**Kick-off: radio-controlled camera dolly**

Film rental houses want a wheeled, radio-controlled dolly that carries a panoramic camera through a scene with no crew in view, and that raises and pans it. We plan 150 a year.

**What it must do**
- Carry an 11 kg camera on a standard 3/8-16 or 1/4-20 camera screw.
- Mounting face no higher than 1.25 m when lowered. At least 400 mm of lift, to about standing eye height, with the full travel in 30 s or less.
- Pan without end both ways, one turn in 20 s or less.
- Reach 8 km/h on the level, climb 5 % ramps, and cross cable covers 30 mm high.
- Turn round in a corridor 2.5 m wide.
- Hold a steady picture at 5 km/h on studio floors and paving.
- Not tip on level ground with the heaviest camera fully raised, whatever the operator does with the sticks.
- Stop when the radio signal is lost.

**Limits**
- Pass a 600 mm opening with the wheels straight; no longer than 950 mm.
- No more than 50 kg with its transmitter and without camera, so that two people can lift it.
- Drive supply 36 V nominal, to suit the houses' chargers. One hour of driving on a charge.
- A 12 V outlet at the camera end, 1.5 A, for a video sender.
- Dry use, indoors and out, with dust and grit.

**Between hires**
One technician turns the dolly round in an afternoon. Batteries charge without being taken out, and bent or worn running gear changes with hand tools.

**Cost**
Factory cost should stay under 7,000 euros. Tooling has to earn its place at this volume.

**Making**
We are a general engineering firm with machining, sheet and fabrication shops. Our regular suppliers cover castings, mouldings, extrusions, forgings, springs, gears, printed parts, finishing and electronics.

---

**1. What the brief loads**

I expect about 44 kg of dolly, so 55 kg with the camera, or 135 N a wheel. A 5 % ramp with 3 % rolling drag needs 540 × 0.08 = 43 N. Starting at 1.5 m/s² adds 83 N. The hard case is 11 kg at full height on a car that passes a 600 mm opening.

**2. Keeping a tall camera level**

A rigid mast passes every floor joint to the camera. A powered gimbal for 11 kg uses up much of the cost aim. A column hung on a free pivot with weights at its foot is cheap, but it topples. At full lift the camera overturns it with 108 N × 0.816 m = 88 N m/rad, and twelve steel discs (11.1 kg, 0.424 m below the pivot) return only 46. Weights alone would need over 21 kg, and still more for a camera whose centre lies above its mount.

So the column hangs on eight wire-rope isolators at 45°, with sixteen loops of 5 mm rope. I estimate 600 N m/rad in tilt and 90 N/mm upright, still to be tested. The rope's friction damps. The discs stay for balance, and any number unscrews for trimming.

Four tubes, 25 × 2 and 595 long, carry the isolator ring. With 34 kg hanging at 1.5 m/s² they bend 51 × 595³ / (3 × 69,000 × 4 × 9,630) = 1.3 mm, taken as plain cantilevers.

**3. Lifting without side load on the screw**

A bare actuator would take the camera's side load on its 18 mm ram. Three hardened 12 mm rods guide the top plate instead, each in two long ball bushes in one bore. At full lift 585 mm stands free. The camera at 1.5 m/s² bends the rods 16.5 × 585³ / (3 × 205,000 × 3 × 1,018) = 1.8 mm, taken as plain cantilevers loaded at the plate. The actuator lifts about 140 N and gives 300 N at 20 mm/s. Its screw locks itself.

**4. Panning without twisting a cable**

Head, lift, battery and weights all turn together on one four-point bearing, 152.4 × 171.45. The 198-tooth gear stays on the floating plate, and a continuous servo with 18 teeth walks round it. Speed is 50 rpm / 11 = 27°/s. The 25 N m available is far above what the bearing and inertia need, so speed sets the ratio.

Fingers and grit could reach the teeth through the 36 mm between floating plate and head. A nylon skirt, 276 across and 34 high, therefore stands on the plate round gear and pinion, and leaves 2 mm open. In metal it would shield the head's aerial, which runs inside it.

**5. One motor for four wheels**

Four hub motors need four controllers and a cable through every steering joint. One 200 W, 36 V motor drives a centre shaft by a 12:36 toothed belt, then a 13:43 bevel pair and a differential at each axle, 9.9:1 in all.
- Speed: 3000 / 9.92 × 0.503 m = 152 m/min = 9.1 km/h.
- Torque: 0.64 × 9.92 × 0.9 = 5.7 N m continuous, 17 peak. The ramp needs 43 × 0.08 = 3.4. Starting hard on it needs 10.
- The 3 mm shaft pins shear at 6,320 N × 4 mm = 25 N m and see 5.1.
- Brake: without power the car would roll away on a ramp, where 27 N pull at it. That is 27 × 0.08 / 9.92 = 0.22 N m at the motor, whose spring-applied brake gives 0.3. If it comes on at speed, it slows the car at (0.3 × 9.92 / 0.08 / 0.9 + 16) / 55 = 1.0 m/s², losses and drag included. A 1 N m brake would give 2.8, too near to tipping for one that comes on at once.

**6. Turning in a corridor**

With front steering only, a 2.5 m circle needs 41° at the inner wheel on a 560 mm wheelbase. Steering both axles against each other needs 26° inside and 16° outside, and sweeps about 2.2 m. Each axle has one servo: 5.4 N m on a 26 mm horn gives 208 N, which acts on a 42 mm arm of the bellcrank. With the wheels straight, the tie rods pull 35.5 mm from the crank's pivot and 27 mm from each kingpin, so the kingpins get 208 × 42 × 27 / 35.5 = 6.6 N m between them. Scrubbing two standing tyres takes about 270 × 0.8 × 0.02 = 4.3 N m. That is within the peak but above the 3.3 N m that the servo's continuous rating gives there, so the servos shouldn't be held against standing tyres.

**7. Springs that also resist roll**

Equal, parallel wishbones give 40 mm of upward travel and 12 mm down. Two 17 N/mm springs a wheel, at a motion ratio of 0.454, make 7 N/mm at the tyre. The camera then sinks the car 4 mm. Softer springs would ride better but let the column roll further.

Thin oil would let the car bounce on paving joints. The shocks have thick oil, for half of critical damping: with 12.8 kg on a wheel that is √(7,000 × 12.8) = 300 N s/m at the tyre, or 300 / (2 × 0.454²) = 730 a shock. A trial on one shock sets the oil's grade.

**8. Staying upright**

With the centre of mass near 0.68 m, a rigid car 442 mm in track tips at 9.81 × 221 / 675 = 3.2 m/s². Lean in springs, tyres and ropes brings that to about 2.3, an estimate to be tested. A cruise board with a gyroscope and an accelerometer therefore holds starting, braking and cornering to 1.5 m/s², less what a slope takes, and lets cornering build at only 1 m/s² a second.

**9. Three supplies, no wire across the ropes**

- Car: 36 V pack, 20 A fuse, deck button, drive controller, which also releases the motor's brake.
- Steering: two 6 V packs, each with a fuse and a diode, so neither feeds the other.
- Head: 24 V pack, a red stop button that is also its switch, and a board that makes 6 V for the servo and 12 V, 2 A for the video outlet.

Car and head each have a receiver. The actuator's lead climbs a column bar. Charging sockets and outlet differ in size, so no plug fits another's socket.

**10. Making 150 a year**

The cost aim decides this: no moulds or casting dies, and wheels, shocks, differentials and half shafts bought as one-fifth-scale radio-car parts.
- Flat 6061-T6 plates, 1.5 to 10 mm: laser-cut, then drilled in jigs. This asks for flat parts with threads in edges instead of bends.
- Gear cases, knuckles, hub carriers, sockets and wedges: milled. Bearing bores are cut from one side or in one pass.
- Couplers, spacers, housings and weights: turned.
- Pan gear: laser-cut ring, turned and hobbed.
- Pillars, column bars and bumper posts: sawn bar.
- Rear cage and gear skirt: nylon powder printing, since the cage's bent, joined rails would otherwise need bending and welding, and the skirt can't be metal.

**11. Order of assembly**

1. Steering posts, bellcranks and steering packs on the floor plate.
2. Drive line built aside, then set in.
3. At each axle in turn: gear case slid on and pinned, half shafts, wishbones, hubs, shocks, tie rods and tower, then servo and drag link.
4. Drive pack, controller, cruise board and receiver, then walls and pillars.
5. Deck, wired aside with its posts clamped in their sockets before the sockets are screwed down.
6. Covers, bumper, cage and wheels.
7. Isolator ring with floating plate, pan bearing and gear skirt.
8. Column lowered through the bearing; panels, lid, rods and top plate; weights last.

For service, two thumb screws open each side of the box, and one nut frees a wheel. With the wheel and the bumper or the cage off, a wishbone comes away after its clips, its pins and the shocks' screws.

**12. Check against the brief**

- Camera 11 kg: lift force met, 140 of 300 N. Both screw sizes met.
- Height: met, 1,120 mm at the face and 1,125 over the stud, of 1,250 allowed. Lift: met, 480 mm to 1,600, in 24 s, against 400 mm and 30 s.
- Pan: met, endless, 13 s a turn of 20 allowed.
- Speed and ramp: met by calculation, 9.1 km/h against 8, and 5.7 N m against 3.4.
- Cable covers: to be tested. Standing, there are 43 mm under the hubs and 46 under the loaded bumper. At full spring travel of both axles the bumper comes within about 10 mm of the ground. With the front axle alone there, it dips 40 × 144 / 560 = 10 mm more and touches, so its lower plate must sit higher or the front travel end sooner.
- Corridor: met, 2.2 m of 2.5.
- Opening: met, 523 mm of 600. Length: met, 847 mm of 950.
- Mass: met by calculation. The specified figure is 41.48 kg with transmitter; my sum of parts is nearer 46. Both are under 50, but 46 by only 8 %, with bought parts at assumed masses. These must be weighed and the specified figure settled before release.
- 36 V: met. 12 V outlet: met, 2 A. It sits on the head, which pans with the camera but doesn't rise, so the sender's lead needs 480 mm of slack.
- One hour's driving: to be tested. 94 Wh against about 56 W on the level, 6 of them for the brake.
- Steady picture: not met on slabs of 300 to 400 mm, otherwise to be tested. Ropes and hanging mass bounce at about 8 Hz and the car at about 4 Hz, so these slabs at 5 km/h (4.6 to 3.5 Hz) are the worst floor. There the car magnifies the joints about 1.5 times even with the thick oil, by estimate, and the ropes add a third to that. So the column's upright suspension must become much softer, to bounce well below 2.5 Hz, and better damped, but no softer in tilt; its rate and damping have still to be worked out. A test on such slabs must then show whether the picture is steady. Softer springs would only move the bounce to longer slabs and let the column lean further.
- Not tipping: not met, as one fault in the cruise board at speed tips the dolly. A servo reaches full lock in 25 / 300 = 0.08 s, and at 9.1 km/h that means about 8 m/s². A second gyroscope and processor must check the board's commands; how they keep a false one from the servos in that time has still to be worked out. With the board sound, the tipping point is to be tested. A 5 % cross slope takes 0.5 m/s² of the 0.8 margin, so the board lowers its limit there to 1.0.
- Loss of signal: to be tested. Receivers go to neutral, and switching off the transmitter stops every drive. The motor's brake comes on when the car stands or its power fails; that it doesn't tip the dolly at speed is to be tested too. The red button on the head cuts pan and lift. A stop button for the drive is missed: its only switch is on the deck, 140 mm above the ground and under the column. A red one on the tower must cut the drive. A switch that breaks 17 A at 36 V, its place on the ring and the way of its leads into the box have still to be worked out.
- Charging in place: met, the steering packs through plugs behind a side cover. Hand-tool repair: met for the running gear. Ropes are crimped, so isolators change whole.
- Turnround in an afternoon: to be tested.
- Dust and grit: to be tested. The box is open at the tie rods' notches, and the wishbone hinges are bare; boots for the notches and seals for the hinges must be designed. The skirt keeps fingers and most grit out of the pan gear, but some can still rise through the floating plate's bore.
- Cost: not costed, so the 7,000 euros aren't shown. The parts list must be priced for 150 a year before release. Bought running gear, cut plate and the passive column serve it.

Still open:
- At 1.5 m/s² the column leans about 4° from upright, by estimate, most of it in the car's springs. The picture tilts with it, and the houses have yet to be asked whether they can use that.
- At the worst pan angle a weight meets a post at about 4° against the tower, and there is no snubber for a hard knock. Rubber stops between column and tower must be added.

Trade-offs I accept:
- Pan has no position sensor; the operator watches the picture.
- Crabbing at full lock scrubs the tyres.
- The head's pack sits behind a panel with eight screws.

The model that follows has neither the red button on the tower, nor the second gyroscope and processor, nor the rubber stops. All three hold up its release, the first two because people could be hurt. So do the column's softer suspension and the test on slabs, the bumper's clearance, and the boots and seals, because the brief asks for paving, cable covers and grit.

design.py (build123d, millimetres) builds the pieces and their assembly, and ends with product, the parts list, where each made piece names the folder of its shop programs. Its other words: bodies: what moves as one, the first standing still; joins: how the copies of a body hold; joints: a tree, each at 0 in the pose drawn; stops: copies that meet at the end of a range; loops: pins that close a linkage; couples: gears, screws, belts and cables; rolls: how it runs on the floor; springs: their two ends; cables: drawn only; order: each copy with the way it comes from, and how far; show: about six seconds of the product at work; along: threaded on before the wire is fixed; beside: lies by the product; slings: cloth or cord fast to two bodies; carries: the load of its use; yearly: how many are made in a year; spec: the ratings, loads, sizes and flows of such a product; drives: what moves each axis; tools: tool points with their payload. Part 1 of 5:

FILE: design.py
"""Radio-controlled four-wheel-drive camera dolly with a hanging, lifting and panning column."""
import math
from collections import defaultdict, namedtuple

from build123d import *


X, Y, Z = Vector(1, 0, 0), Vector(0, 1, 0), Vector(0, 0, 1)
BASE = (Align.CENTER, Align.CENTER, Align.MIN)
HANG = (Align.CENTER, Align.CENTER, Align.MAX)
PITCH = {2.5: 0.45, 3: 0.5, 4: 0.7, 5: 0.8, 6: 1, 8: 1.25, 10: 1.5}  # ISO coarse threads
CLEAR = {3: 3.4, 4: 4.5, 5: 5.5, 6: 6.6, 8: 9, 10: 11}  # ISO 273, medium
SINK = 2.24  # head of an ISO 10642 screw over its thread
POINT = 0.3  # height of a 118 degree drill point over its diameter
BREAK = 0.4  # broken edges and lead-ins

# Chassis box
AXLE_X, TYRE_D, TYRE_W = 280, 160, 80
AXLE_Z = TYRE_D / 2
FLOOR_Z, PLATE_T, BOX_H = 66, 4, 66
INSIDE_Z = FLOOR_Z + PLATE_T
DECK_Z = INSIDE_Z + BOX_H
SIDE_X, SIDE_Y, COVER_T, COVER_GAP = 157, 184, 3, 0.4
NOSE_X, NOSE_Y = 232, 36  # where the diagonal sides end
TONGUE_Y, TONGUE_X, TONGUE_EDGE = 28, 228, 7
BULGE_X, BULGE_Y = 38, 216  # the deck widens under the side posts
WALL_T, WALL_L, WALL_INSET, WALL_SCREWS = 8, 146, 1.5, (12, 62, 136)
WALL_NOTCH = (106, 31)  # for the tie rod: from where along the wall, and how high
PILLAR, PILLAR_X = 14, 142
PILLAR_Y = SIDE_Y - COVER_T - PILLAR / 2
GROOVE_W, GROOVE_DEPTH = 8, 1
DECK_GROOVES = [((38 + 22 * k, 102), (66 + 22 * k, 150 - 4 * k)) for k in range(3)]
COVER_GROOVES = [((104, -18), (144, -18)), ((104, 0), (128, 0)), ((104, 18), (144, 18))]
DRIVE_BUTTON_AT, STEER_BUTTON_AT, GAUGE_AT, CHARGE_AT = (0, 142), (0, 113), (0, 88), (34, 138)
GAUGE_WINDOW, GAUGE_SCREW_X, GAUGE_RECESS = (32, 12), 20, (54, 20, 1.5)
BLANK_AT, BLANK_HOLE = (104, 45), 10

# Drive line
DRIVE_Z = INSIDE_Z + BOX_H / 2
CASE_L, CASE_W, CASE_BORE = 80, 50, 58
FIN_T, FIN_H, FIN_SCREW_Y, FIN_SCREW_H = 10, 16, 14, 9
CASE_FOOT, CASE_END, CAP_SCREW = (33, 10), (18, 16), 24
CAP_SIZE, CAP_T, CAP_SPIGOT, CAP_FLOAT = 62, 4, 6, 0.05  # the float keeps the caps from loading the bearings
DIFF_BEARING, PINION_BEARING, HUB_BEARING, SHAFT_BEARING = (15, 24, 5), (8, 16, 5), (12, 24, 6), (8, 22, 7)  # 6802, 688, 6901, 608
SEAT_PRESS = 0.01  # of a bearing in its housing
BEVEL_M, CROWN_TEETH, PINION_TEETH, BEVEL_FACE = 1.25, 43, 13, 7
DIFF_M, SIDE_TEETH, SPIDER_TEETH, DIFF_FACE = 1.5, 16, 10, 4.5
DIFF_D, DIFF_HALF, DIFF_ROOM_D, DIFF_ROOM_HALF, OUTPUT_END = 36, 14, 31, 10, 44
CARTRIDGE_D, CARTRIDGE_L, CARTRIDGE_FLANGE, CARTRIDGE_T, CARTRIDGE_SCREW_Y, CARTRIDGE_LIP = 22, 17, 40, 5, 15.5, 1
PINION_END = 67  # from the axle to the end of the pinion's shaft
SHAFT_D, FLAT = 8, 0.7
SHAFT_L = 2 * (AXLE_X - PINION_END - 0.5)
COUPLER_D, COUPLER_L, COUPLER_NOSE, COUPLER_PINS, COUPLER_SLOT = 17, 28, 2, (9, 22), (4.1, 3.1)
DRIVE_PIN = 3  # ISO 8752: 5.1 N m of peak torque is a fifth of what shears it
BELT_PITCH, BELT_W, BELT_TEETH, SMALL_TEETH, LARGE_TEETH = 5, 15, 54, 12, 36  # HTD 5M
MOTOR_Y = -72.47  # where the belt is taut
PULLEY_HUB_L, PULLEY_FACE, PULLEY_FLANGE, PULLEY_X = 8, 16.5, 1, -5
MOTOR_D, MOTOR_L, MOTOR_PILOT, MOTOR_PCD, MOTOR_SHAFT_L, MOTOR_SLIDE = 57, 130, 25, 38, 36, 3  # 57 mm brushless frame, the last 25 of its length for the brake
MOTOR_TURN = 30  # its screws stand where a key passes the belt
MOTOR_PLATE_T, MOTOR_PLATE_Y, MOTOR_FEET = 8, (-106, 20), (-98, -36, 13)
BLOCK_X, BLOCK_W, BLOCK_T, BLOCK_FOOT = -44, 36, 10, 11

# Suspension
PIVOT_Y, ARM_L, ARM_GAP, ARM_T, ARM_EDGE = 38, 144, 58, 10, 0.8
DROP = DRIVE_Z - AXLE_Z
DROOP = math.degrees(math.asin(DROP / ARM_L))
ARM_REACH = ARM_L * math.cos(math.radians(DROOP))
KING_OFFSET = 18  # from the outer hinge pins to the kingpin
KING_Y = PIVOT_Y + ARM_REACH + KING_OFFSET
REBOUND, BUMP = -5, 16  # degrees of the wishbones from the empty dolly's stance: 12 mm down and 40 up at the wheel. An 11 kg camera takes 4 mm
PLAY = 0.2
PIN_D, PIN_PLAY, CLIP = 5, 0.04, (4, 9, 0.7)  # DIN 6799 size 4
PIN_PLATE_T, EAR_R = 8, 7
CARRIER_W, CARRIER_WEB, CARRIER_WINDOW, CARRIER_NOSE = 28, (-24, -16.5), (20, 32), 8
FORK_W = 40
KNUCKLE_W, KNUCKLE_H, KNUCKLE_BACK, KNUCKLE_FRONT, KNUCKLE_NOSE, KNUCKLE_ROUND = 32, 44, 8, 28, 20, 10
KNUCKLE_SEAT, KNUCKLE_THROAT, KEEPER_T, KEEPER_SCREW = 9, 21, 1.5, 17.5
STEER_ARM, STEER_ARM_T = (30, 6), 12
PIVOT_SCREW = (6, 10, 5, 9.5, 10, 4.5)  # ISO 7379, for kingpins and shock eyes: shoulder d, l, thread d, l, head d, h
KING_BUSH = (6, 8, 8, 12, 1)  # bore, outside, length, flange, its thickness
HEX_AF, HEX_L, HEX_NOSE_D, HEX_NOSE_L, CROSS_PIN = 24, 12, 15.5, 4, (4, 20)  # the hexagon of fifth-scale wheels
WHEEL_Y, WHEEL_SEAT = 23, 50  # from the kingpin: the tyre's middle, the nut's seat
RIM_BORE, RIM_HALF, RIM_SEAT_D, BEAD_D, BEAD_T, BEAD_SCREWS, BEAD_PCD = 96, 34, 114, 120, 5, 10, 107
BEAD_LAND, BEAD_SCREW_SEAT = 3.6, 1.4  # inside the ring's raised lip
SPOKES, TREAD_ROWS, TREAD_RIB, SIDEWALL_R = 5, 24, 13, 65
CUP_D, CUP_BORE, BONE_D, BALL_HEAD, CHEEK = 19, 14, 7, 12, 3.3
TOWER_T, SHOCK_TOP, SHOCK_ALONG, SHOCK_X, EYE_W = 6, (65, 205), 72, 37, 9.8
SHOCK_FOOT = (PIVOT_Y + SHOCK_ALONG * ARM_REACH / ARM_L, DRIVE_Z - ARM_GAP / 2 - SHOCK_ALONG * DROP / ARM_L)
SHOCK_L = math.dist(SHOCK_TOP, SHOCK_FOOT)
SHOCK_SEAT = SHOCK_X - PIVOT_SCREW[1] / 2
SPACER_D, SPACER_L = 12, SHOCK_SEAT - TOWER_T / 2
SPRING_TOP, SPRING_L, SPRING_D, SPRING_WIRE, SPRING_COILS, SPRING_FREE = 53, 59, 25, 3.2, 6, 65.5  # 17 N/mm, stiff against the tall column's roll: as drawn the eight carry the 40 kg that are sprung

# Steering
CRANK_X, CRANK_REACH, CRANK_HALF, CRANK_ARM, CRANK_Z, CRANK_T = 160, 44, 25, 42, 79, 6
BALL_W, BALL_END_L, BALL_END_THREAD, LINK_D, LINK_THREAD = 12, 22, 12, 4, 16
HORN_L, LINK_L = 26, 60
SERVO_AT = (CRANK_X - LINK_L, CRANK_ARM + HORN_L)
SERVO_X, SERVO_W, SERVO_H, SERVO_EAR, SERVO_HOLES, SERVO_HOLE_Y = (-49.5, 16.5), 30, 48, (9, 12), (21, -54), 8.5
SPLINE_D, SPLINE_ROOT, SPLINE_TEETH, SPLINE_L, SPLINE_PRESS = 8, 7.2, 15, 8, 0.01  # 15-tooth servo spline
SERVO_BLOCK_T, SERVO_BLOCK_H = 8, CRANK_Z + SPLINE_L + SERVO_EAR[0] - INSIDE_Z
CRANK_BUSH = (8, 10, 7.5, 15, 1)
STEER = 25  # degrees of a servo: 26 at the inner wheel and 16 at the outer, so that with both axles steered all four roll about one centre

# Packs and electronics
DRIVE_PACK, STEER_PACK, HEAD_PACK = (68, 95, 38), (44, 115, 23), (112, 38, 68)  # along the band, across it, high
DRIVE_PACK_AT, STEER_PACKS_AT = (-82, 126), [(70, -140), (-70, -140)]
PAD_FREE, PAD_T, PACK_EDGE = 3, 2, 4  # the foam under a pack is squeezed by a third
BAND_T, BAND_W, BAND_SLOT = 1.5, 20, (22, 6)
ESC, ESC_AT, ESC_SCREW_X = (76, 50, 28), (80, 135), 43
FUSE, FUSE_AT, DRIVE_PLUG, DRIVE_PLUG_AT = (30, 14, 12), (0, 110), (30, 16, 8), (4, 166)
PACK_PLUG, PACK_PLUG_AT, PACK_FUSE_AT = (26, 13, 8), (90, -172), (36, -173)
DECK_PLUG, DECK_PLUG_AT, CHARGE_FUSE_AT, DIODE, DIODE_AT = (40, 18, 14), (70, 171), (30, 164), (7, 16, 6), (60, 148)
DECK_JACK, HEAD_JACK, OUTLET_D = (5.5, 2.1), (4, 1.7), 12  # 42 V in, 25.2 V in, 12 V out: no plug fits another's socket
CABLE_CLIP = (14, 7, 10, 1)  # inside width and height, length, wall
CABLE_CLIPS = [(138, 85, 0), (138, -25, 0), (0, -135, 0), (-64, -5, 0), (-160, 82, 90)]  # x, y, turn
LIFT_ESC, RECEIVER, RECEIVER_AT = (46, 34, 20), (50, 32, 14), (2, 66)
BOARD, BOARD_T, BOARD_R, BOARD_HOLES, STANDOFF_H, BOARD_AT = (92, 50), 1.6, 2, (42, 21), 8, (-86, 46)

# Bumpers
BUMPER_X, BUMPER_HALF, BUMPER_Z, BUMPER_T = 424, 146, 52, 3
BUMPER_H = DECK_Z + BUMPER_T - BUMPER_Z
BUMPER_SLOTS = [((408, 22 + 21 * k), (408 - run, 22 + 21 * k - run)) for k, run in enumerate((14, 34, 44, 44, 42))]
BUMPER_SLOT_W, BUMPER_SCREW_Z, BUMPER_EAR, BUMPER_ROUND, STRUT_D, STRUT_Y = 7, 27, (386, 117, 132), 4, 10, 112
PLATE_SCREW_X, PLATE_SCREW_Y = CASE_L / 2 + PIN_PLATE_T / 2, 20  # in the pin plates' edges
CAGE_D, CAGE_RAIL_Y, CAGE_HOOP_Y, CAGE_SCREW_Z = 9, 38, 58, 186
CAGE_RAIL = [(12, CAGE_SCREW_Z), (24, 212), (80, 203), (131, 186), (134, 150)]  # behind the axle, up
CAGE_HOOP = [(130, 164), (134, 150), (135, 126), (131, 102), (110, 86), (PLATE_SCREW_X + 10, 61)]

# Tower
POST_R, POST_D, POST_WALL, RING_Z = 187, 25, 2, 735
POST_L = RING_Z - DECK_Z - PLATE_T
POST_SEAT = POST_D + 0.15  # drawn tube is within 0.1; the clamp is drawn shut before its flange is screwed down
SOCKET_L, SOCKET_T, SOCKET_H, SOCKET_BOSS, SOCKET_HOLES = 70, 16, 25, 36, 56  # as a shaft support SHF25
LUG_W, LUG_Y, CLAMP_Y, SLIT = 22, 28, 22, 1.5
RING_D, RING_BORE, RING_EAR = 390, 300, (76, 215)
FLOAT_Z, FLOAT_T, FLOAT_D, FLOAT_BORE = 830, 5, 276, 140
ISOLATORS, ISOLATOR_R = 8, 165
WEDGE_W, WEDGE_BASE, WEDGE_TOE, WEDGE_SCREW = 30, 26, 8, (8, 9.5)
BAR_BEAD, BAR_SPAN, BAR_WEB, ROPE_D, ROPE_BOW, ROPE_LEAN = 9, 32, 6, 5, 36, 21  # the sixteen loops give about 90 N/mm, and 600 N m/rad in tilt
ROPE_HOLE, ROPE_LEAD, CRIMP = 5.4, 0.5, 0.2  # a bar's holes before it is crimped, their mouths, and what the crimp takes off its beads
WEDGE_RISE = WEDGE_TOE + WEDGE_BASE / 2 + BAR_BEAD / 2 * math.sqrt(0.5)  # from a plate to the middle of its rope bar
ISOLATOR_STEP = FLOAT_Z - RING_Z - PLATE_T - 2 * WEDGE_RISE  # the bars stand this far apart, both up and inward
ISOLATOR_GAP = ISOLATOR_STEP * math.sqrt(2)
WEDGE_R = ISOLATOR_R + BAR_BEAD / 2 * math.sqrt(0.5) + WEDGE_BASE / 2  # the tall face of a lower wedge
UPPER_WEDGE_R = 2 * ISOLATOR_R - ISOLATOR_STEP - WEDGE_R
SWAY = 3.5  # degrees, until a weight nears a post

# Pan
PAN_M, GEAR_TEETH, PAN_TEETH, BACKLASH = 1, 198, 18, 0.08
PAN_R = PAN_M * (GEAR_TEETH + PAN_TEETH) / 2
PAN_BEARING = (152.4, 171.45, 9.525)  # thin-section KC060, four-point
GEAR_Z, GEAR_LIP, GEAR_LIP_D, GEAR_PCD, GEAR_HUB_D, GEAR_HUB_H = 846, 2, 166.5, 182, 191, 3
GEAR_H = GEAR_LIP + PAN_BEARING[2]
KEEP_T, HUB_BORE, HUB_FLANGE_D, HUB_FLANGE_T, HUB_PCD = 2, 130, 157.5, 3.475, 141
PAN_PINION_H, PAN_PINION_HUB, PAN_SPLINE_L = 18, 10, 7
STAND_D = 9
SKIRT_H, SKIRT_T, SKIRT_FOOT_D, SKIRT_SCREW_R = 34, 3, 244, 128  # the pan servo's case and the head's aerial turn inside it

# Head and column
PAN_TURN = -9
HEAD_Z, HEAD_H, HEAD_AF, HEAD_T, PANEL_T = 871, 108, 288, 6, 3
HEAD_APOTHEM = HEAD_AF / 2 - PANEL_T
PANEL_W, PANEL_LAND = 2 * HEAD_APOTHEM * math.tan(math.radians(30)), 0.5
PANEL_SCREWS, MITRE_GAP = (-72, -24, 24, 72), 0.2
PANEL_H = HEAD_H + 2  # 1 proud of floor and lid, so that the countersinks keep an edge
PANEL_GAUGE_Y, PANEL_BUTTON, PANEL_SOCKET, PANEL_OUTLET = 19, (-20, -14), (20, -14), (0, 36)
CONTROL_ANGLE, OUTLET_ANGLE = 270, 150
ROD_ANGLES, BAR_ANGLES = (30, 150, 270), (90, 210, 330)
ROD_R, ROD_D, ROD_Z, ROD_POCKET, ROD_POCKET_D = 52, 12, 325, 3, 12.04
BUSH_D, BUSH_L, BUSH_PLAY, BUSH_RISE = 21, 57, 0.02, 26  # LM12LUU; the upper ones stand so far above the lid
HOUSING_D, HOUSING_PCD, BUSH_SEAT = 36, 30, 3
BAR_R, BAR_W, BAR_T, BAR_SCREW, BAR_HOLE, BAR_PITCH, BAR_FIRST, BAR_HOLE_COUNT = 40, 30, 8, 9, 12, 30, 100, 15
FOOT_Z, FOOT_T, FOOT_D, LEAD_R, LEAD_HOLE = 313, 8, 116, 25.5, 8
BAR_L = HEAD_Z - FOOT_Z - FOOT_T
WEIGHT_D, WEIGHT_T, WEIGHT_Z, WEIGHT_DISCS, STUD_D, STUD_L = 78, 25, 361, 4, 8, 105
TIE_HEIGHTS, TIE_W, TIE_T = (436, 526), 2.5, 1
ACTUATOR_D, ACTUATOR_TOP, RAM_D, TAIL_D, TAIL_L, TAIL_PIN, STROKE = 36, 1069, 18, 20, 31, 6, 480
ACTUATOR_SEAM, ACTUATOR_BORE = 170, 30
CLAMP_D, CLAMP_T, CLAMP_EAR_R, CLAMP_EARS, CLAMP_SCREW_Y = 48, 10, 29, (330, 90), 27
TOP_Z, TOP_T, TOP_D, TOP_LOBE, TOP_BLEND, TOP_EDGE = 1110, 10, 112, 11, 6, 0.8
RAM_PLATE_Z, RAM_PLATE_T, RAM_PLATE_R, RAM_PLATE_END, RAM_THREAD = 1083, 8, 28, 7, 6
CAMERA_THREAD, SMALL_THREAD = (9.525, 25.4 / 16), (6.35, 25.4 / 20)  # 3/8-16 and 1/4-20 UNC
ADAPTER_SEAT, ADAPTER_STUD = (20, 3), 4.5  # room for a 13 mm socket; the stud stands above the plate as in ISO 1222
TWIST_R, REDUCER_AT, REDUCER_L, REDUCER_FLANGE = 24, (0, 40), 8, (11.5, 0.7)  # set screws against a head's base; the bush for 3/8 sockets is stowed under the plate
CRUISE_PLUGS = {"J1": (31, -17), "J2": (19, -17), "J3": (31, 17), "J4": (17, 18), "J5": (4, -17), "J6": (3, 18), "J7": (-10, 18)}  # packs, button, servos, receiver, controller
POWER_PLUGS = {"J1": (32, 17), "J2": (20, 17), "J3": (32, -17), "J4": (9, 18), "J5": (-1, 18), "J6": (-11, 18), "J7": (-22, 18), "J8": (-33, 9)}  # pack, button, lift, gauge, charger, outlet, receiver, servo
HEAD_PACK_AT, HEAD_BOARD_AT, LIFT_ESC_AT, HEAD_RECEIVER_AT = (150, 106), (30, 108), (90, 108), (210, 108)  # angle, radius
AERIAL_AT = (210, 122, 48)  # angle, radius and across: where the head's aerial leaves the metal
TRANSMITTER_AT, TRANSMITTER_TURN = (5, -447), 30


def polar(radius, angle):
    return radius * math.cos(math.radians(angle)), radius * math.sin(math.radians(angle))


def turned(point, angle):
    c, s = polar(1, angle)
    return point[0] * c - point[1] * s, point[0] * s + point[1] * c


def ring_of(radius, count, first=0):
    return [polar(radius, first + 360 * k / count) for k in range(count)]


def four(x, y):
    return [(x, y), (-x, y), (-x, -y), (x, -y)]


def level(points, z):
    return [(x, y, z) for x, y in points]


def quartered(points):
    """Each point in all four quadrants."""
    return [p for x, y in points for p in four(x, y)]


def both_sides(points):
    """An outline from its half at positive x."""
    return points + [(-p[0], *p[1:]) for p in points[::-1] if p[0]]


def frame(origin, z=Z, x=None):
    z = Vector(z)
    return Location(Plane(origin, x_dir=x or (X if abs(z.normalized().X) < 0.9 else Y), z_dir=z))


def outline(points, radius=0):
    """A face through the points; a point's third number, or else radius, rounds that corner."""
    corners = []
    for before, here, after in zip(points[-1:] + points[:-1], points, points[1:] + points[:1]):
        p, r = Vector(*here[:2]), here[2] if len(here) > 2 else radius
        a, b = (Vector(*before[:2]) - p).normalized(), (Vector(*after[:2]) - p).normalized()
        half = math.radians(a.get_angle(b)) / 2
        corners.append((p + a * (r / math.tan(half)), p + (a + b).normalized() * (r / math.sin(half) - r), p + b * (r / math.tan(half))) if r else (p, None, p))
    edges = []
    for (start, middle, end), following in zip(corners, corners[1:] + corners[:1]):
        edges += [Edge.make_three_point_arc(start, middle, end)] if middle is not None else []
        edges += [Edge.make_line(end, following[0])] if (end - following[0]).length > 1e-5 else []
    face = Face(Wire(edges))
    return face if face.normal_at().Z > 0 else -face


def slot(a, b, width):
    with BuildSketch() as sketch:
        SlotCenterPoint(((a[0] + b[0]) / 2, (a[1] + b[1]) / 2), b, width)
    return sketch.sketch


def spin(profile, radius=0, mode=Mode.ADD):
    """Revolves a half section of (radius, z) points about Z."""
    revolve(Plane.XZ * outline(profile, radius), Axis.Z, mode=mode)


def sleeve(bore, outside, low, high, edge=0):
    """The half section of a plain ring, its outer edges chamfered."""
    r, o = bore / 2, outside / 2
    return [(r, low), (o - edge, low), (o, low + edge), (o, high - edge), (o - edge, high), (r, high)] if edge else [(r, low), (o, low), (o, high), (r, high)]


# A row of like holes. kind: drill, ream, tap, sink (for a countersunk screw) or counter (for a cap screw, head: the counterbore);
# at: their mouths; along: into the metal; depth: of the full diameter or thread; lead: a chamfer at the mouth, which a reamed hole always has
Holes = namedtuple("Holes", "kind d at along depth blind head lead", defaults=(False, None, 0))


def lead_in(row):
    return BREAK if row.kind == "ream" else row.lead


def on_top(kind, d, points, thickness, **more):
    return Holes(kind, d, [(x, y, thickness) for x, y in points], -Z, more.pop("depth", thickness), **more)


def underneath(kind, d, points, depth, **more):
    return Holes(kind, d, [(x, y, 0) for x, y in points], Z, depth, **more)


def mouth_of(r, lead):
    return [(r + lead, 0), (r, -lead)] if lead else [(r, 0)]


def hole_section(row):
    """The half section of a hole, down from its mouth."""
    r, depth = (CLEAR[row.d] if row.kind in ("sink", "counter") else row.d) / 2, row.depth
    mouth = {"sink": lambda: [(SINK * row.d / 2, 0), (r, r - SINK * row.d / 2)], "counter": lambda: [(row.head[0] / 2, 0), (row.head[0] / 2, -row.head[1]), (r, -row.head[1])]}.get(row.kind, lambda: mouth_of(r, lead_in(row)))()
    if row.blind and row.kind == "tap":
        core, deeper = r - PITCH[row.d] / 2, depth + 2.5 * PITCH[row.d]
        return [(0, 0), *mouth, (r, -depth), (core, -depth), (core, -deeper), (0, -deeper - 2 * core * POINT)]
    return [(0, 0), *mouth, (r, -depth), (0, -depth - 2 * r * POINT * row.blind)]


def drill(rows):
    """Cuts the rows of holes from the part that is being built."""
    for row in rows:
        tool = Solid.revolve(Plane.XZ * outline(hole_section(row)), 360, Axis.Z)
        with Locations(*[frame(at, -Vector(row.along)) for at in row.at]):
            add(tool, mode=Mode.SUBTRACT)


def bore_seats(d, points, top, depth):
    """Bores flat-bottomed seats with a lead-in down from a height."""
    drill([Holes("ream", d, [(x, y, top) for x, y in points], -Z, depth)])


def spline_points(play=0.0):
    step = 360 / SPLINE_TEETH
    return [polar(d / 2 + play, step * (k + part)) for k in range(SPLINE_TEETH) for d, part in ((SPLINE_D, -0.1), (SPLINE_D, 0.1), (SPLINE_ROOT, 0.4), (SPLINE_ROOT, 0.6))]


def flank_angle(teeth, module, radius, backlash):
    """Half the angle that an involute tooth of 20 degrees takes at a radius."""
    involute, pitch = lambda a: math.tan(a) - a, module * teeth / 2
    base = pitch * math.cos(math.radians(20))
    return (math.pi * module / 2 - backlash) / (2 * pitch) + involute(math.radians(20)) - involute(math.acos(min(base / radius, 1)))


def spur_outline(teeth, module):
    """Involute teeth, the first centred on +x."""
    pitch = module * teeth / 2
    root, tip = pitch - 1.25 * module, pitch + module
    start = max(root, pitch * math.cos(math.radians(20)))
    radii, edges = (start, (start + tip) / 2, tip), []
    for k in range(teeth):
        point = lambda r, side, tooth=k: Vector(*polar(r, 360 * tooth / teeth + side * math.degrees(flank_angle(teeth, module, r, BACKLASH))))
        for side in (-1, 1):
            edges.append(Edge.make_three_point_arc(*[point(r, side) for r in radii]))
            edges += [Edge.make_line(point(root, side), point(start, side))] if start > root else []
        edges.append(Edge.make_three_point_arc(point(tip, -1), point(tip, 0), point(tip, 1)))
        edges.append(Edge.make_line(point(root, 1), point(root, -1, k + 1)))
    face = Face(Wire(edges))
    return face if face.normal_at().Z > 0 else -face


def bevel_teeth(module, teeth, mate, face, first, addendum=0.85):
    """Adds the cone and the straight teeth of a bevel gear whose apex is the origin and which lies toward +z; gives the rim of its back."""
    cone = math.atan2(teeth, mate)
    distance, virtual = module * math.hypot(teeth, mate) / 2, teeth / math.cos(cone)
    along, across, small = Vector(math.sin(cone), 0, math.cos(cone)), Vector(math.cos(cone), 0, -math.sin(cone)), 1 - face / distance
    flank = []
    for rise in (-1.5, -0.6, 0, addendum / 2, addendum):
        r = module * (virtual / 2 + rise)
        half = flank_angle(virtual, module, r, 0.1 * module)
        flank.append((along * distance + across * (r * math.cos(half) - module * virtual / 2), r * math.sin(half)))
    heel = [p + Y * w for p, w in flank] + [p - Y * w for p, w in flank[::-1]]
    tooth = Solid.make_loft([Wire.make_polygon([p * f for p in heel]) for f in (small + 0.005, 0.995)], ruled=True)
    root, back = along * distance - across * (1.2 * module), along * distance - across * (2 * module)
    spin([(0, back.Z * small), (back.X * small, back.Z * small), (root.X * small, root.Z * small), (root.X, root.Z), (back.X, back.Z), (0, back.Z)])
    with PolarLocations(0, teeth, start_angle=first):
        add(tooth)
    return back.X, back.Z


# ---------------------------------------------------------------- chassis box
WALL_WAY = Vector(NOSE_X - SIDE_X, NOSE_Y - SIDE_Y).normalized()
WALL_IN = Vector(WALL_WAY.Y, -WALL_WAY.X)
WALL_START = Vector(SIDE_X, SIDE_Y) + WALL_WAY * 4 + WALL_IN * (WALL_T / 2 + WALL_INSET)
WALL_POINTS = [tuple(WALL_START + WALL_WAY * s)[:2] for s in WALL_SCREWS]
BOX_POINTS = quartered(WALL_POINTS[:2] + [(PILLAR_X, PILLAR_Y)])
CASE_POINTS = quartered([(AXLE_X + side * CASE_FOOT[0], CASE_FOOT[1]) for side in (-1, 1)])
SERVO_POINTS = [(end * (SERVO_AT[0] + x), end * (SERVO_AT[1] + y)) for end in (1, -1) for x in SERVO_HOLES for y in (-SERVO_HOLE_Y, SERVO_HOLE_Y)]
CRANK_POINTS = [(CRANK_X, 0), (-CRANK_X, 0)]
MOTOR_POINTS = [(0, y) for y in MOTOR_FEET]
BLOCK_POINTS = [(BLOCK_X, BLOCK_FOOT), (BLOCK_X, -BLOCK_FOOT)]
ESC_POINTS = [(ESC_AT[0] + side * ESC_SCREW_X, ESC_AT[1]) for side in (-1, 1)]
BOARD_POINTS = [(BOARD_AT[0] + x, BOARD_AT[1] + y) for x, y in four(*BOARD_HOLES)]
SOCKET_POINTS = [(x + side * SOCKET_HOLES / 2, y) for x, y in ring_of(POST_R, 4) for side in (-1, 1)]
BAND_POINTS = [(x, y + side * (pack[0] + BAND_SLOT[1]) / 2) for pack, spots in ((DRIVE_PACK, [DRIVE_PACK_AT]), (STEER_PACK, STEER_PACKS_AT)) for x, y in spots for side in (-1, 1)]
FLOOR_HOLES = [underneath("sink", 4, BOX_POINTS + CASE_POINTS + SERVO_POINTS + CRANK_POINTS + MOTOR_POINTS + BLOCK_POINTS, PLATE_T),
               underneath("sink", 3, BOARD_POINTS, PLATE_T), underneath("tap", 4, ESC_POINTS, PLATE_T),
               underneath("drill", CLEAR[4], four(AXLE_X + PLATE_SCREW_X, PLATE_SCREW_Y), PLATE_T)]
DECK_POINTS = BOX_POINTS + quartered([WALL_POINTS[2], (AXLE_X - PLATE_SCREW_X, PLATE_SCREW_Y)])
GAUGE_POINTS = [(GAUGE_AT[0] + side * GAUGE_SCREW_X, GAUGE_AT[1]) for side in (-1, 1)]
DECK_HOLES = [on_top("sink", 4, DECK_POINTS, PLATE_T), underneath("sink", 5, SOCKET_POINTS, PLATE_T), on_top("drill", CLEAR[3], GAUGE_POINTS, PLATE_T), on_top("drill", BLANK_HOLE, four(*BLANK_AT), PLATE_T),
              on_top("drill", 22.2, [DRIVE_BUTTON_AT], PLATE_T), on_top("drill", 12.2, [STEER_BUTTON_AT], PLATE_T), on_top("drill", 8.2, [CHARGE_AT], PLATE_T)]
DECK_GROOVE_LINES = [pair for a, b in DECK_GROOVES for pair in zip(four(*a), four(*b))]
COVER_GROOVE_LINES = [((side * a[0], a[1]), (side * b[0], b[1])) for a, b in COVER_GROOVES for side in (-1, 1)]


def box_outline(end, side):
    quarter = [(end, TONGUE_Y, 2), (TONGUE_X, TONGUE_Y, 2), (TONGUE_X, NOSE_Y + (TONGUE_X - NOSE_X) * WALL_WAY.Y / WALL_WAY.X, 4), (SIDE_X, SIDE_Y, 2), *side]
    return outline(both_sides([(x, -y, r) for x, y, r in quarter[::-1]] + quarter))


def make_floor():
    with BuildPart() as floor:
        with BuildSketch():
            add(box_outline(AXLE_X + PLATE_SCREW_X + TONGUE_EDGE, []))
            with Locations(*BAND_POINTS):  # for the packs' bands
                RectangleRounded(*BAND_SLOT, 1, mode=Mode.SUBTRACT)
        extrude(amount=PLATE_T)
        drill(FLOOR_HOLES)
    return floor.part


def gauge_recess():
    with BuildSketch() as recess:
        with Locations(GAUGE_AT):
            SlotOverall(*GAUGE_RECESS[:2])
    return recess.sketch


def make_deck():
    with BuildPart() as deck:
        with BuildSketch():
            add(box_outline(AXLE_X - PLATE_SCREW_X + TONGUE_EDGE, [(BULGE_X, BULGE_Y, 20)]))
            with Locations(GAUGE_AT):
                RectangleRounded(*GAUGE_WINDOW, 1, mode=Mode.SUBTRACT)
        extrude(amount=PLATE_T)
        with BuildSketch(Plane.XY.offset(PLATE_T)):
            add([slot(a, b, GROOVE_W) for a, b in DECK_GROOVE_LINES])
        extrude(amount=-GROOVE_DEPTH, mode=Mode.SUBTRACT)
        extrude(Pos(0, 0, PLATE_T) * gauge_recess(), -GAUGE_RECESS[2], mode=Mode.SUBTRACT)
        drill(DECK_HOLES)
    return deck.part


WALL_HOLES = [Holes("tap", 4, [(s, y, 0) for s in along], way, 10, True) for y, way, along in ((0, Y, WALL_SCREWS[:2]), (BOX_H, -Y, WALL_SCREWS))]


def make_wall():
    with BuildPart() as wall:
        extrude(outline([(0, 0), (WALL_NOTCH[0], 0), (*WALL_NOTCH, 8), (WALL_L, WALL_NOTCH[1], 3), (WALL_L, BOX_H), (0, BOX_H)]), WALL_T / 2, both=True)
        drill(WALL_HOLES)
    return wall.part


def pillar_holes(length, across):
    return [underneath("tap", 4, [(0, 0)], 10, blind=True), on_top("tap", 4, [(0, 0)], length, depth=10, blind=True), Holes("tap", 4, [(0, PILLAR / 2, z) for z in across], -Y, PILLAR)]


BUMPER_POST_L = BUMPER_H - 2 * BUMPER_T
PILLAR_HOLES = pillar_holes(BOX_H, [BOX_H / 2])
BUMPER_POST_HOLES = pillar_holes(BUMPER_POST_L, [BUMPER_POST_L / 2 + side * (BUMPER_SCREW_Z - 4) for side in (-1, 1)])


def make_pillar():
    with BuildPart() as pillar:
        Box(PILLAR, PILLAR, BOX_H, align=BASE)
        drill(PILLAR_HOLES)
    return pillar.part


COVER_HOLES = [on_top("drill", CLEAR[4], [(-PILLAR_X, 0), (PILLAR_X, 0)], COVER_T)]


def make_side_cover():
    with BuildPart() as cover:
        with BuildSketch():
            RectangleRounded(2 * SIDE_X, BOX_H - 2 * COVER_GAP, 1)
        extrude(amount=COVER_T)
        with BuildSketch(Plane.XY.offset(COVER_T)):
            add([slot(a, b, GROOVE_W) for a, b in COVER_GROOVE_LINES])
        extrude(amount=-GROOVE_DEPTH, mode=Mode.SUBTRACT)
        drill(COVER_HOLES)
    return cover.part


# ---------------------------------------------------------------- drive line
# The gear case lies on its side: x along the car, y up, z along the axle.
CAP_POINTS = four(CAP_SCREW, CAP_SCREW)
CASE_HOLES = [*[Holes("tap", 4, [(x, y, side * CASE_W / 2) for x, y in CAP_POINTS], -side * Z, 9.5, True) for side in (1, -1)],
              *[Holes("tap", 4, [(side * CASE_L / 2, y, z) for z, y in four(*CASE_END)], -side * X, 9.5, True) for side in (1, -1)],
              Holes("tap", 4, [(x, -BOX_H / 2, z) for x, z in four(*CASE_FOOT)], Y, 9.5, True),
              Holes("tap", 5, [(TOWER_T / 2 + FIN_T, BOX_H / 2 + FIN_SCREW_H, z) for z in (-FIN_SCREW_Y, FIN_SCREW_Y)], -X, FIN_T)]
CASE_OUTLINE = [(-CASE_L / 2, -BOX_H / 2), (CASE_L / 2, -BOX_H / 2), (CASE_L / 2, BOX_H / 2), (TOWER_T / 2 + FIN_T, BOX_H / 2, 8.5),
                (TOWER_T / 2 + FIN_T, BOX_H / 2 + FIN_H, 2), (TOWER_T / 2, BOX_H / 2 + FIN_H, 1), (TOWER_T / 2, BOX_H / 2), (-CASE_L / 2, BOX_H / 2)]


def make_gear_case():
    with BuildPart() as case:
        extrude(outline(CASE_OUTLINE), CASE_W / 2, both=True)
        drill([Holes("ream", CASE_BORE, [(0, 0, side * CASE_W / 2)], -side * Z, CASE_W / 2) for side in (1, -1)])
        drill([Holes("ream", CARTRIDGE_D, [(-CASE_L / 2, 0, 0)], X, CASE_L / 2)] + CASE_HOLES)
    return case.part


CAP_HOLES = [underneath("sink", 4, CAP_POINTS, CAP_T)]
CAP_SEAT_DEPTH = DIFF_BEARING[2] + CAP_FLOAT
CAP_SEAT_Z = CAP_T + CAP_SPIGOT - CAP_SEAT_DEPTH
CAP_SEAT_D, CAP_THROAT = DIFF_BEARING[1] - SEAT_PRESS, DIFF_BEARING[1] - 3


def make_side_cap():
    with BuildPart() as cap:
        with BuildSketch():
            RectangleRounded(CAP_SIZE, CAP_SIZE, 7)
        extrude(amount=CAP_T)
        Cylinder(CASE_BORE / 2 - 0.02, CAP_T + CAP_SPIGOT, align=BASE)
        with Locations((0, 0, CAP_SEAT_Z)):
            Cylinder(CAP_SEAT_D / 2, CAP_SEAT_DEPTH, align=BASE, mode=Mode.SUBTRACT)
        Cylinder(CAP_THROAT / 2, CAP_SEAT_Z, align=BASE, mode=Mode.SUBTRACT)
        chamfer(cap.edges().group_by(Axis.Z)[-1], BREAK)
        drill(CAP_HOLES)
    return cap.part


PIN_POINTS = four(PIVOT_Y, ARM_GAP / 2)
CARTRIDGE_POINTS = [(-CARTRIDGE_SCREW_Y, 0), (CARTRIDGE_SCREW_Y, 0)]
PIN_PLATE_HOLES = [on_top("sink", 4, four(*CASE_END), PIN_PLATE_T), on_top("ream", PIN_D, PIN_POINTS, PIN_PLATE_T), on_top("tap", 4, CARTRIDGE_POINTS, PIN_PLATE_T),
                   on_top("drill", CARTRIDGE_D + 0.5, [(0, 0)], PIN_PLATE_T),
                   *[Holes("tap", 4, [(x, side * BOX_H / 2, PIN_PLATE_T / 2) for x in (-PLATE_SCREW_Y, PLATE_SCREW_Y)], -side * Y, 9.5, True) for side in (1, -1)]]


def make_pin_plate():
    wide, high = PIVOT_Y + EAR_R, ARM_GAP / 2 + EAR_R
    quarter = [(CASE_W / 2 + 4, 14, 6), (wide, high - 14, 5), (wide, high, 6), (TONGUE_Y + 5, high, 2), (TONGUE_Y + 1, BOX_H / 2, 4)]
    with BuildPart() as plate:
        extrude(outline(both_sides([(x, -y, r) for x, y, r in quarter[::-1]] + quarter)), PIN_PLATE_T)
        drill(PIN_PLATE_HOLES)
    return plate.part


CARTRIDGE_H = CARTRIDGE_T + CARTRIDGE_L
CARTRIDGE_OUTSIDE = [(CARTRIDGE_FLANGE / 2 - BREAK, 0), (CARTRIDGE_FLANGE / 2, BREAK), (CARTRIDGE_FLANGE / 2, CARTRIDGE_T), (CARTRIDGE_D / 2 - 0.02, CARTRIDGE_T),
                     (CARTRIDGE_D / 2 - 0.02, CARTRIDGE_H - BREAK), (CARTRIDGE_D / 2 - 0.02 - BREAK, CARTRIDGE_H)]
CARTRIDGE_SEAT_R = (PINION_BEARING[1] - SEAT_PRESS) / 2
CARTRIDGE_INSIDE = [(CARTRIDGE_SEAT_R + BREAK, CARTRIDGE_H), (CARTRIDGE_SEAT_R, CARTRIDGE_H - BREAK), (CARTRIDGE_SEAT_R, CARTRIDGE_LIP), (PINION_BEARING[1] / 2 - 1, CARTRIDGE_LIP), (PINION_BEARING[1] / 2 - 1, 0)]
CARTRIDGE_HOLES = [underneath("drill", CLEAR[4], CARTRIDGE_POINTS, CARTRIDGE_T)]
CARTRIDGE_X = CASE_L / 2 + PIN_PLATE_T + CARTRIDGE_T  # from the axle to the flange's back


def make_pinion_housing():
    with BuildPart() as housing:
        spin(CARTRIDGE_OUTSIDE + CARTRIDGE_INSIDE)
        drill(CARTRIDGE_HOLES)
    return housing.part


# Turned sleeves: bore, outside, length
PINION_SLEEVE = (14, PINION_BEARING[1] - 0.1, CARTRIDGE_H - CARTRIDGE_LIP - 2 * PINION_BEARING[2])
HUB_GAP = KNUCKLE_FRONT - KNUCKLE_SEAT - 2 * HUB_BEARING[2]
HUB_SLEEVE, AXLE_SLEEVE = (KNUCKLE_THROAT, HUB_BEARING[1] - 0.1, HUB_GAP), (12.2, 15, HUB_GAP)
GEAR_SLEEVE = (CLEAR[4], STAND_D, GEAR_Z - FLOAT_Z - FLOAT_T)  # also on the bumper's lower plate
HEAD_SLEEVE = (CLEAR[4], STAND_D, round(HEAD_Z - GEAR_Z - GEAR_H - HUB_FLANGE_T, 3))
RAM_SLEEVE = (CLEAR[4], STAND_D, TOP_Z - RAM_PLATE_Z - RAM_PLATE_T)
LOWER_BUSH_Z, UPPER_BUSH_Z = HEAD_Z + HEAD_T - BUSH_SEAT, HEAD_Z + HEAD_H + BUSH_RISE - BUSH_L
BUSH_SLEEVE = (18, BUSH_D - 0.1, UPPER_BUSH_Z - LOWER_BUSH_Z - BUSH_L)


def make_sleeve(bore, outside, length):
    with BuildPart() as part:
        spin(sleeve(bore, outside, 0, length))
    return part.part


def make_pinion_sleeve():
    return make_sleeve(*PINION_SLEEVE)


def make_hub_sleeve():
    return make_sleeve(*HUB_SLEEVE)


def make_axle_sleeve():
    return make_sleeve(*AXLE_SLEEVE)


def make_gear_spacer():
    return make_sleeve(*GEAR_SLEEVE)


def make_head_spacer():
    return make_sleeve(*HEAD_SLEEVE)


def make_ram_spacer():
    return make_sleeve(*RAM_SLEEVE)


def make_bush_sleeve():
    return make_sleeve(*BUSH_SLEEVE)


COUPLER_BORE = SHAFT_D + 0.02
COUPLER_OUTSIDE = [(COUPLER_D / 2 - BREAK, COUPLER_L), (COUPLER_D / 2, COUPLER_L - BREAK), (COUPLER_D / 2, COUPLER_NOSE), (5.2, COUPLER_NOSE), (5.2, 0)]
COUPLER_HOLES = [Holes("drill", DRIVE_PIN, [(0, COUPLER_D / 2, COUPLER_PINS[0])], -Y, COUPLER_D)]


def make_coupler():
    """Pinned on the pinion; the centre shaft's pin floats in its slot, so that the gear cases' distance loads no bearing."""
    r = COUPLER_BORE / 2
    with BuildPart() as coupler:
        spin([(r + BREAK, 0), (r, BREAK), (r, COUPLER_L - BREAK), (r + BREAK, COUPLER_L)] + COUPLER_OUTSIDE)
        with BuildSketch(Plane.XZ):
            with Locations((0, COUPLER_PINS[1])):
                SlotOverall(*COUPLER_SLOT, rotation=90)
        extrude(amount=COUPLER_D, both=True, mode=Mode.SUBTRACT)
        drill(COUPLER_HOLES)
    return coupler.part


COUPLER_X = CARTRIDGE_X - CARTRIDGE_LIP  # its nose bears on the pinion's bearing
SHAFT_PINS = [side * (AXLE_X - COUPLER_X - COUPLER_PINS[1]) for side in (-1, 1)] + [PULLEY_X - PULLEY_HUB_L / 2]
SHAFT_HOLES = [Holes("drill", DRIVE_PIN, [(0, SHAFT_D / 2, z) for z in SHAFT_PINS], -Y, SHAFT_D)]


def make_centre_shaft():
    with BuildPart() as shaft:
        spin(sleeve(0, SHAFT_D, -SHAFT_L / 2, SHAFT_L / 2, BREAK))
        drill(SHAFT_HOLES)
    return shaft.part


# The motor plate and the bearing block stand across the car: x to the left, y up from the shaft, z forward.
MOTOR_SCREWS = [(MOTOR_Y + x, y) for x, y in ring_of(MOTOR_PCD / 2, 4, MOTOR_TURN)]
MOTOR_PLATE_HOLES = [Holes("tap", 4, [(y, -BOX_H / 2, MOTOR_PLATE_T / 2) for y in MOTOR_FEET], Y, 9.5, True)]
BLOCK_HOLES = [Holes("tap", 4, [(y, -BOX_H / 2, BLOCK_T / 2) for y in (-BLOCK_FOOT, BLOCK_FOOT)], Y, 9.5, True)]
SHAFT_SEAT_D, SHAFT_THROAT = SHAFT_BEARING[1] - SEAT_PRESS, SHAFT_BEARING[1] - 3


def bearing_seat(thickness):
    bore_seats(SHAFT_SEAT_D, [(0, 0)], thickness, SHAFT_BEARING[2])
    Cylinder(SHAFT_THROAT / 2, thickness, align=BASE, mode=Mode.SUBTRACT)

def make_motor_plate():
    (right, left), low, high = MOTOR_PLATE_Y, -BOX_H / 2, MOTOR_D / 2
    with BuildPart() as plate:
        with BuildSketch():
            add(outline([(right, low, 1), (left, low, 1), (left, 18, 10), (MOTOR_Y + 22, high, 20), (right, high, 12)]))
            for (x, y), width in [((MOTOR_Y, 0), MOTOR_PILOT + 0.5), *[(p, CLEAR[4]) for p in MOTOR_SCREWS]]:
                add(slot((x - 1, y), (x + MOTOR_SLIDE - 1, y), width), mode=Mode.SUBTRACT)  # the motor slides to tighten the belt
        extrude(amount=MOTOR_PLATE_T)
        bearing_seat(MOTOR_PLATE_T)
        drill(MOTOR_PLATE_HOLES)
    return plate.part


def make_bearing_block():
    with BuildPart() as block:
        extrude(outline(both_sides([(BLOCK_W / 2, -BOX_H / 2, 1), (BLOCK_W / 2, BLOCK_W / 2, 14)])), BLOCK_T)
        bearing_seat(BLOCK_T)
        drill(BLOCK_HOLES)
    return block.part


def make_differential():
    """The carrier with its crown wheel, about the axle."""
    with BuildPart() as carrier:
        rim, back = bevel_teeth(BEVEL_M, CROWN_TEETH, PINION_TEETH, BEVEL_FACE, 180 / CROWN_TEETH)
        spin(sleeve(0, 2 * rim - 0.2, back - 0.2, DIFF_HALF))
        seat = CASE_W / 2 - CAP_SPIGOT
        half = [(DIFF_D / 2, DIFF_HALF - 0.5), (8.8, DIFF_HALF - 0.5), (8.8, seat), (DIFF_BEARING[0] / 2, seat), (DIFF_BEARING[0] / 2, seat + DIFF_BEARING[2]), (0, seat + DIFF_BEARING[2])]
        spin([(r, -z) for r, z in half[::-1]] + half)
        Cylinder(DIFF_ROOM_D / 2, 2 * DIFF_ROOM_HALF, mode=Mode.SUBTRACT)
        Cylinder(SHAFT_D / 2 + 0.03, CASE_W, mode=Mode.SUBTRACT)
        Cylinder(2, DIFF_ROOM_D + 2, rotation=(90, 0, 0))  # cross pin
    return carrier.part


def make_side_gear():
    with BuildPart() as gear:
        rim, back = bevel_teeth(DIFF_M, SIDE_TEETH, SPIDER_TEETH, DIFF_FACE, 180 / SIDE_TEETH)
        spin([(0, back - 0.2), (6, back - 0.2), (6, max(back, DIFF_ROOM_HALF - 0.1)), (SHAFT_D / 2, max(back, DIFF_ROOM_HALF - 0.1)), (SHAFT_D / 2, OUTPUT_END - BREAK), (SHAFT_D / 2 - BREAK, OUTPUT_END), (0, OUTPUT_END)])
        with Locations((0, SHAFT_D - FLAT, OUTPUT_END)):
            Box(SHAFT_D, SHAFT_D, 11, align=HANG, mode=Mode.SUBTRACT)
    return gear.part


def make_spider_gear():
    with BuildPart() as gear:
        rim, back = bevel_teeth(DIFF_M, SPIDER_TEETH, SIDE_TEETH, DIFF_FACE, 0)
        spin(sleeve(0, 7, back - 0.2, DIFF_ROOM_D / 2 - 0.5))
        Cylinder(2.03, DIFF_ROOM_D, mode=Mode.SUBTRACT)
    return gear.part


def make_bevel_pinion():
    seat = CARTRIDGE_X - CARTRIDGE_H
    with BuildPart() as pinion:
        rim, back = bevel_teeth(BEVEL_M, PINION_TEETH, CROWN_TEETH, BEVEL_FACE, 0)
        spin([(0, back - 0.2), (5.2, back - 0.2), (5.2, seat), (SHAFT_D / 2, seat), (SHAFT_D / 2, PINION_END - BREAK), (SHAFT_D / 2 - BREAK, PINION_END), (0, PINION_END)])
        drill([Holes("drill", DRIVE_PIN, [(0, SHAFT_D / 2, COUPLER_X + COUPLER_PINS[0])], -Y, SHAFT_D)])
    return pinion.part


BELT_LAND, BELT_BACK, BELT_TOOTH = 0.572, 1.1, [(0.55, 1.9), (1.05, 1.55), (1.35, 0.9), (1.5, 0)]  # from the pitch line; half a tooth
PULLEY_L = PULLEY_HUB_L + PULLEY_FACE + 2 * PULLEY_FLANGE
PULLEY_HUB = {SMALL_TEETH: 17, LARGE_TEETH: 24}


def pitch_radius(teeth):
    return teeth * BELT_PITCH / (2 * math.pi)


BELT_SLANT = math.asin((pitch_radius(LARGE_TEETH) - pitch_radius(SMALL_TEETH)) / -MOTOR_Y)


def belt_point(s, h):
    """s along the pitch line, from the far side of the large pulley, and h outside it; the small pulley lies toward +x."""
    large, small, run = pitch_radius(LARGE_TEETH), pitch_radius(SMALL_TEETH), -MOTOR_Y * math.cos(BELT_SLANT)
    side, s = math.copysign(1, s), abs(s)
    wrap = large * (math.pi / 2 + BELT_SLANT)
    if s < wrap:
        return -(large + h) * math.cos(s / large), side * (large + h) * math.sin(s / large)
    if s < wrap + run:
        return (large + h) * math.sin(BELT_SLANT) + (s - wrap) * math.cos(BELT_SLANT), side * ((large + h) * math.cos(BELT_SLANT) - (s - wrap) * math.sin(BELT_SLANT))
    angle = math.pi / 2 - BELT_SLANT - (s - wrap - run) / small
    return -MOTOR_Y + (small + h) * math.cos(angle), side * (small + h) * math.sin(angle)


def make_belt():
    tooth = [(-u, depth) for u, depth in BELT_TOOTH[::-1]] + BELT_TOOTH + [(BELT_PITCH / 2, -0.06)]
    inside = [belt_point((k + 0.5 - BELT_TEETH / 2) * BELT_PITCH + u, 0.06 - BELT_LAND - depth) for k in range(BELT_TEETH) for u, depth in tooth]
    large, small = pitch_radius(LARGE_TEETH) + BELT_BACK, pitch_radius(SMALL_TEETH) + BELT_BACK
    a, b = (large * math.sin(BELT_SLANT), large * math.cos(BELT_SLANT)), (small * math.sin(BELT_SLANT) - MOTOR_Y, small * math.cos(BELT_SLANT))
    with BuildPart() as belt:
        with BuildSketch():
            with BuildLine():
                Line(a, b)
                ThreePointArc(b, (small - MOTOR_Y, 0), (b[0], -b[1]))
                Line((b[0], -b[1]), (a[0], -a[1]))
                ThreePointArc((a[0], -a[1]), (-large, 0), a)
            make_face()
            add(outline(inside), mode=Mode.SUBTRACT)
        extrude(amount=BELT_W / 2, both=True)
    return belt.part


def make_pulley(teeth, flanged):
    """The small one guides the belt, and has a set screw; the large one lets the belt slide on from the side, and is pinned."""
    tip, hub, flange = pitch_radius(teeth) - BELT_LAND, PULLEY_HUB[teeth], PULLEY_FLANGE * flanged
    with BuildPart() as pulley:
        with BuildSketch(Plane.XY.offset(PULLEY_HUB_L + flange)):
            Circle(tip)
            with PolarLocations(tip, teeth, start_angle=180 / teeth):
                add(outline([(0.5, 1.75), (-2.15, 1.6, 1.3), (-2.15, -1.6, 1.3), (0.5, -1.75)]), mode=Mode.SUBTRACT)
        extrude(amount=PULLEY_L - PULLEY_HUB_L - 2 * flange)
        if flanged:
            with Locations((0, 0, PULLEY_HUB_L), (0, 0, PULLEY_L - flange)):
                Cylinder(tip + 2.4, flange, align=BASE)
        Cylinder(hub / 2, PULLEY_HUB_L, align=BASE)
        drill([underneath("ream", SHAFT_D, [(0, 0)], PULLEY_L), Holes("drill", 4 if flanged else DRIVE_PIN, [(0, hub / 2, PULLEY_HUB_L / 2)], -Y, hub / 2 if flanged else hub)])
    return pulley.part


def make_motor_stator():
    r, bore = MOTOR_D / 2, SHAFT_D / 2 + 0.05
    with BuildPart() as stator:
        spin([(bore, 2), (MOTOR_PILOT / 2, 2), (MOTOR_PILOT / 2, 0), (r - 1, 0), (r, -1), (r, -14), (r - 0.6, -14), (r - 0.6, 18 - MOTOR_L), (r, 18 - MOTOR_L), (r, 2 - MOTOR_L), (r - 2, -MOTOR_L),
              (0, -MOTOR_L), (0, 5 - MOTOR_L), (bore, 5 - MOTOR_L), (bore, 17 - MOTOR_L), (14.5, 17 - MOTOR_L), (14.5, -13), (bore, -13)])
        drill([Holes("drill", 4, [(x, y, 0) for x, y in ring_of(MOTOR_PCD / 2, 4, 45)], -Z, 10)])
    return stator.part


def make_motor_rotor():
    with BuildPart() as rotor:
        spin([(0, 6 - MOTOR_L), (SHAFT_D / 2, 6 - MOTOR_L), (SHAFT_D / 2, 17.2 - MOTOR_L), (14, 17.2 - MOTOR_L), (14, -13.2), (SHAFT_D / 2, -13.2), (SHAFT_D / 2, MOTOR_SHAFT_L - BREAK), (SHAFT_D / 2 - BREAK, MOTOR_SHAFT_L), (0, MOTOR_SHAFT_L)])
        with Locations((0, SHAFT_D - FLAT, MOTOR_SHAFT_L)):
            Box(SHAFT_D, SHAFT_D, MOTOR_SHAFT_L - 8, align=HANG, mode=Mode.SUBTRACT)
    return rotor.part


# Half shaft: cup, cross, bone, cross, stub axle. Each cup's joint lies at its origin.
CUP_MOUTH = [(CUP_D / 2, 4), (CUP_BORE / 2, 4), (CUP_BORE / 2, -7), (0, -7)]
CUP_L, CUP_HUB, CUP_SCREW, CUP_FLAT_L, CUP_SET = 26, 17, 18, 12, 2  # a cup can be set this far along its shaft
CROSS_PIN_AT = KNUCKLE_FRONT + HEX_NOSE_L + HEX_L / 2
STUB_THREAD = (KNUCKLE_FRONT + HEX_NOSE_L + HEX_L - 1, WHEEL_SEAT + 11.5)


def make_drive_cup():
    deep, hub = PIVOT_Y + KING_OFFSET - OUTPUT_END - CUP_SET, CUP_HUB / 2
    with BuildPart() as cup:
        spin(CUP_MOUTH + [(0, -deep), (SHAFT_D / 2, -deep), (SHAFT_D / 2, -CUP_L), (hub, -CUP_L), (hub, -10), (CUP_D / 2, -8.5)])
        with Locations((0, SHAFT_D / 2 - FLAT + 0.03, -deep)):
            Box(SHAFT_D, FLAT, CUP_FLAT_L, align=(Align.CENTER, Align.MIN, Align.MAX))  # the flat in its bore drives; the set screw only keeps it on
        Cylinder(1.53, CUP_D, rotation=(90, 0, 0), mode=Mode.SUBTRACT)
        drill([Holes("drill", 4, [(0, hub, -CUP_SCREW)], -Y, hub)])
    return cup.part


def make_stub_axle():
    r, (start, end) = HUB_BEARING[0] / 2, STUB_THREAD
    with BuildPart() as stub:
        spin(CUP_MOUTH + [(0, -end), (4.2, -end), (5, 0.8 - end), (5, -start), (r, -start), (r, -KNUCKLE_SEAT), (7.7, -KNUCKLE_SEAT), (CUP_D / 2, 1.5 - KNUCKLE_SEAT)])
        Cylinder(1.53, CUP_D, rotation=(90, 0, 0), mode=Mode.SUBTRACT)
        with Locations((0, 0, -CROSS_PIN_AT)):
            Cylinder(CROSS_PIN[0] / 2, CUP_D, rotation=(90, 0, 0), mode=Mode.SUBTRACT)
    return stub.part


def make_cross():
    with BuildPart() as cross:
        Cylinder(3.5, 11.5, rotation=(0, 90, 0))
        Cylinder(1.5, CUP_D - 0.6, rotation=(90, 0, 0))
    return cross.part


def make_bone():
    with BuildPart() as bone:
        with Locations((0, 0, 0), (0, 0, ARM_L)):
            Sphere(BALL_HEAD / 2)
        spin([(0, 0), (2.9, 0), (2.9, 12), (BONE_D / 2, 16), (BONE_D / 2, ARM_L - 16), (2.9, ARM_L - 12), (2.9, ARM_L), (0, ARM_L)])
        with Locations((0, 0, 0), (0, 0, ARM_L)):
            Cylinder(3.53, BALL_HEAD + 1, rotation=(0, 90, 0), mode=Mode.SUBTRACT)
        with BuildSketch(Plane.YZ):  # room for the cross pins to swing
            with Locations((0, 0), (0, ARM_L)):
                add(outline(both_sides([(0, -1.9), (7, -6.5), (7, 6.5), (0, 1.9)])))
        extrude(amount=1.6, both=True, mode=Mode.SUBTRACT)
    return bone.part


# ---------------------------------------------------------------- suspension
# Wishbones: x along the inner hinge pin, y out to the wheel.
ARM_LUG, ARM_HALF, FORK_HALF, THROAT = 11, CASE_L / 2 - PLAY, FORK_W / 2, CARRIER_W / 2 + PLAY
ARM_ENDS = [(0, 9), (ARM_HALF - ARM_LUG, 9, 4), (ARM_HALF - ARM_LUG, -ARM_T / 2, 1), (ARM_HALF, -ARM_T / 2, 1)], [(FORK_HALF, ARM_L + ARM_T / 2, 1), (THROAT, ARM_L + ARM_T / 2, 1), (THROAT, ARM_L - 14, 3.5), (0, ARM_L - 14)]
LOWER_EDGE = [(ARM_HALF, 14, 20), (SHOCK_SEAT, 36, 20), (SHOCK_SEAT, 86, 20), (FORK_HALF, 122, 20)]
UPPER_EDGE = [(ARM_HALF, 13, 8), (58, 38, 20), (58, 80, 24), (FORK_HALF, 122, 16)]
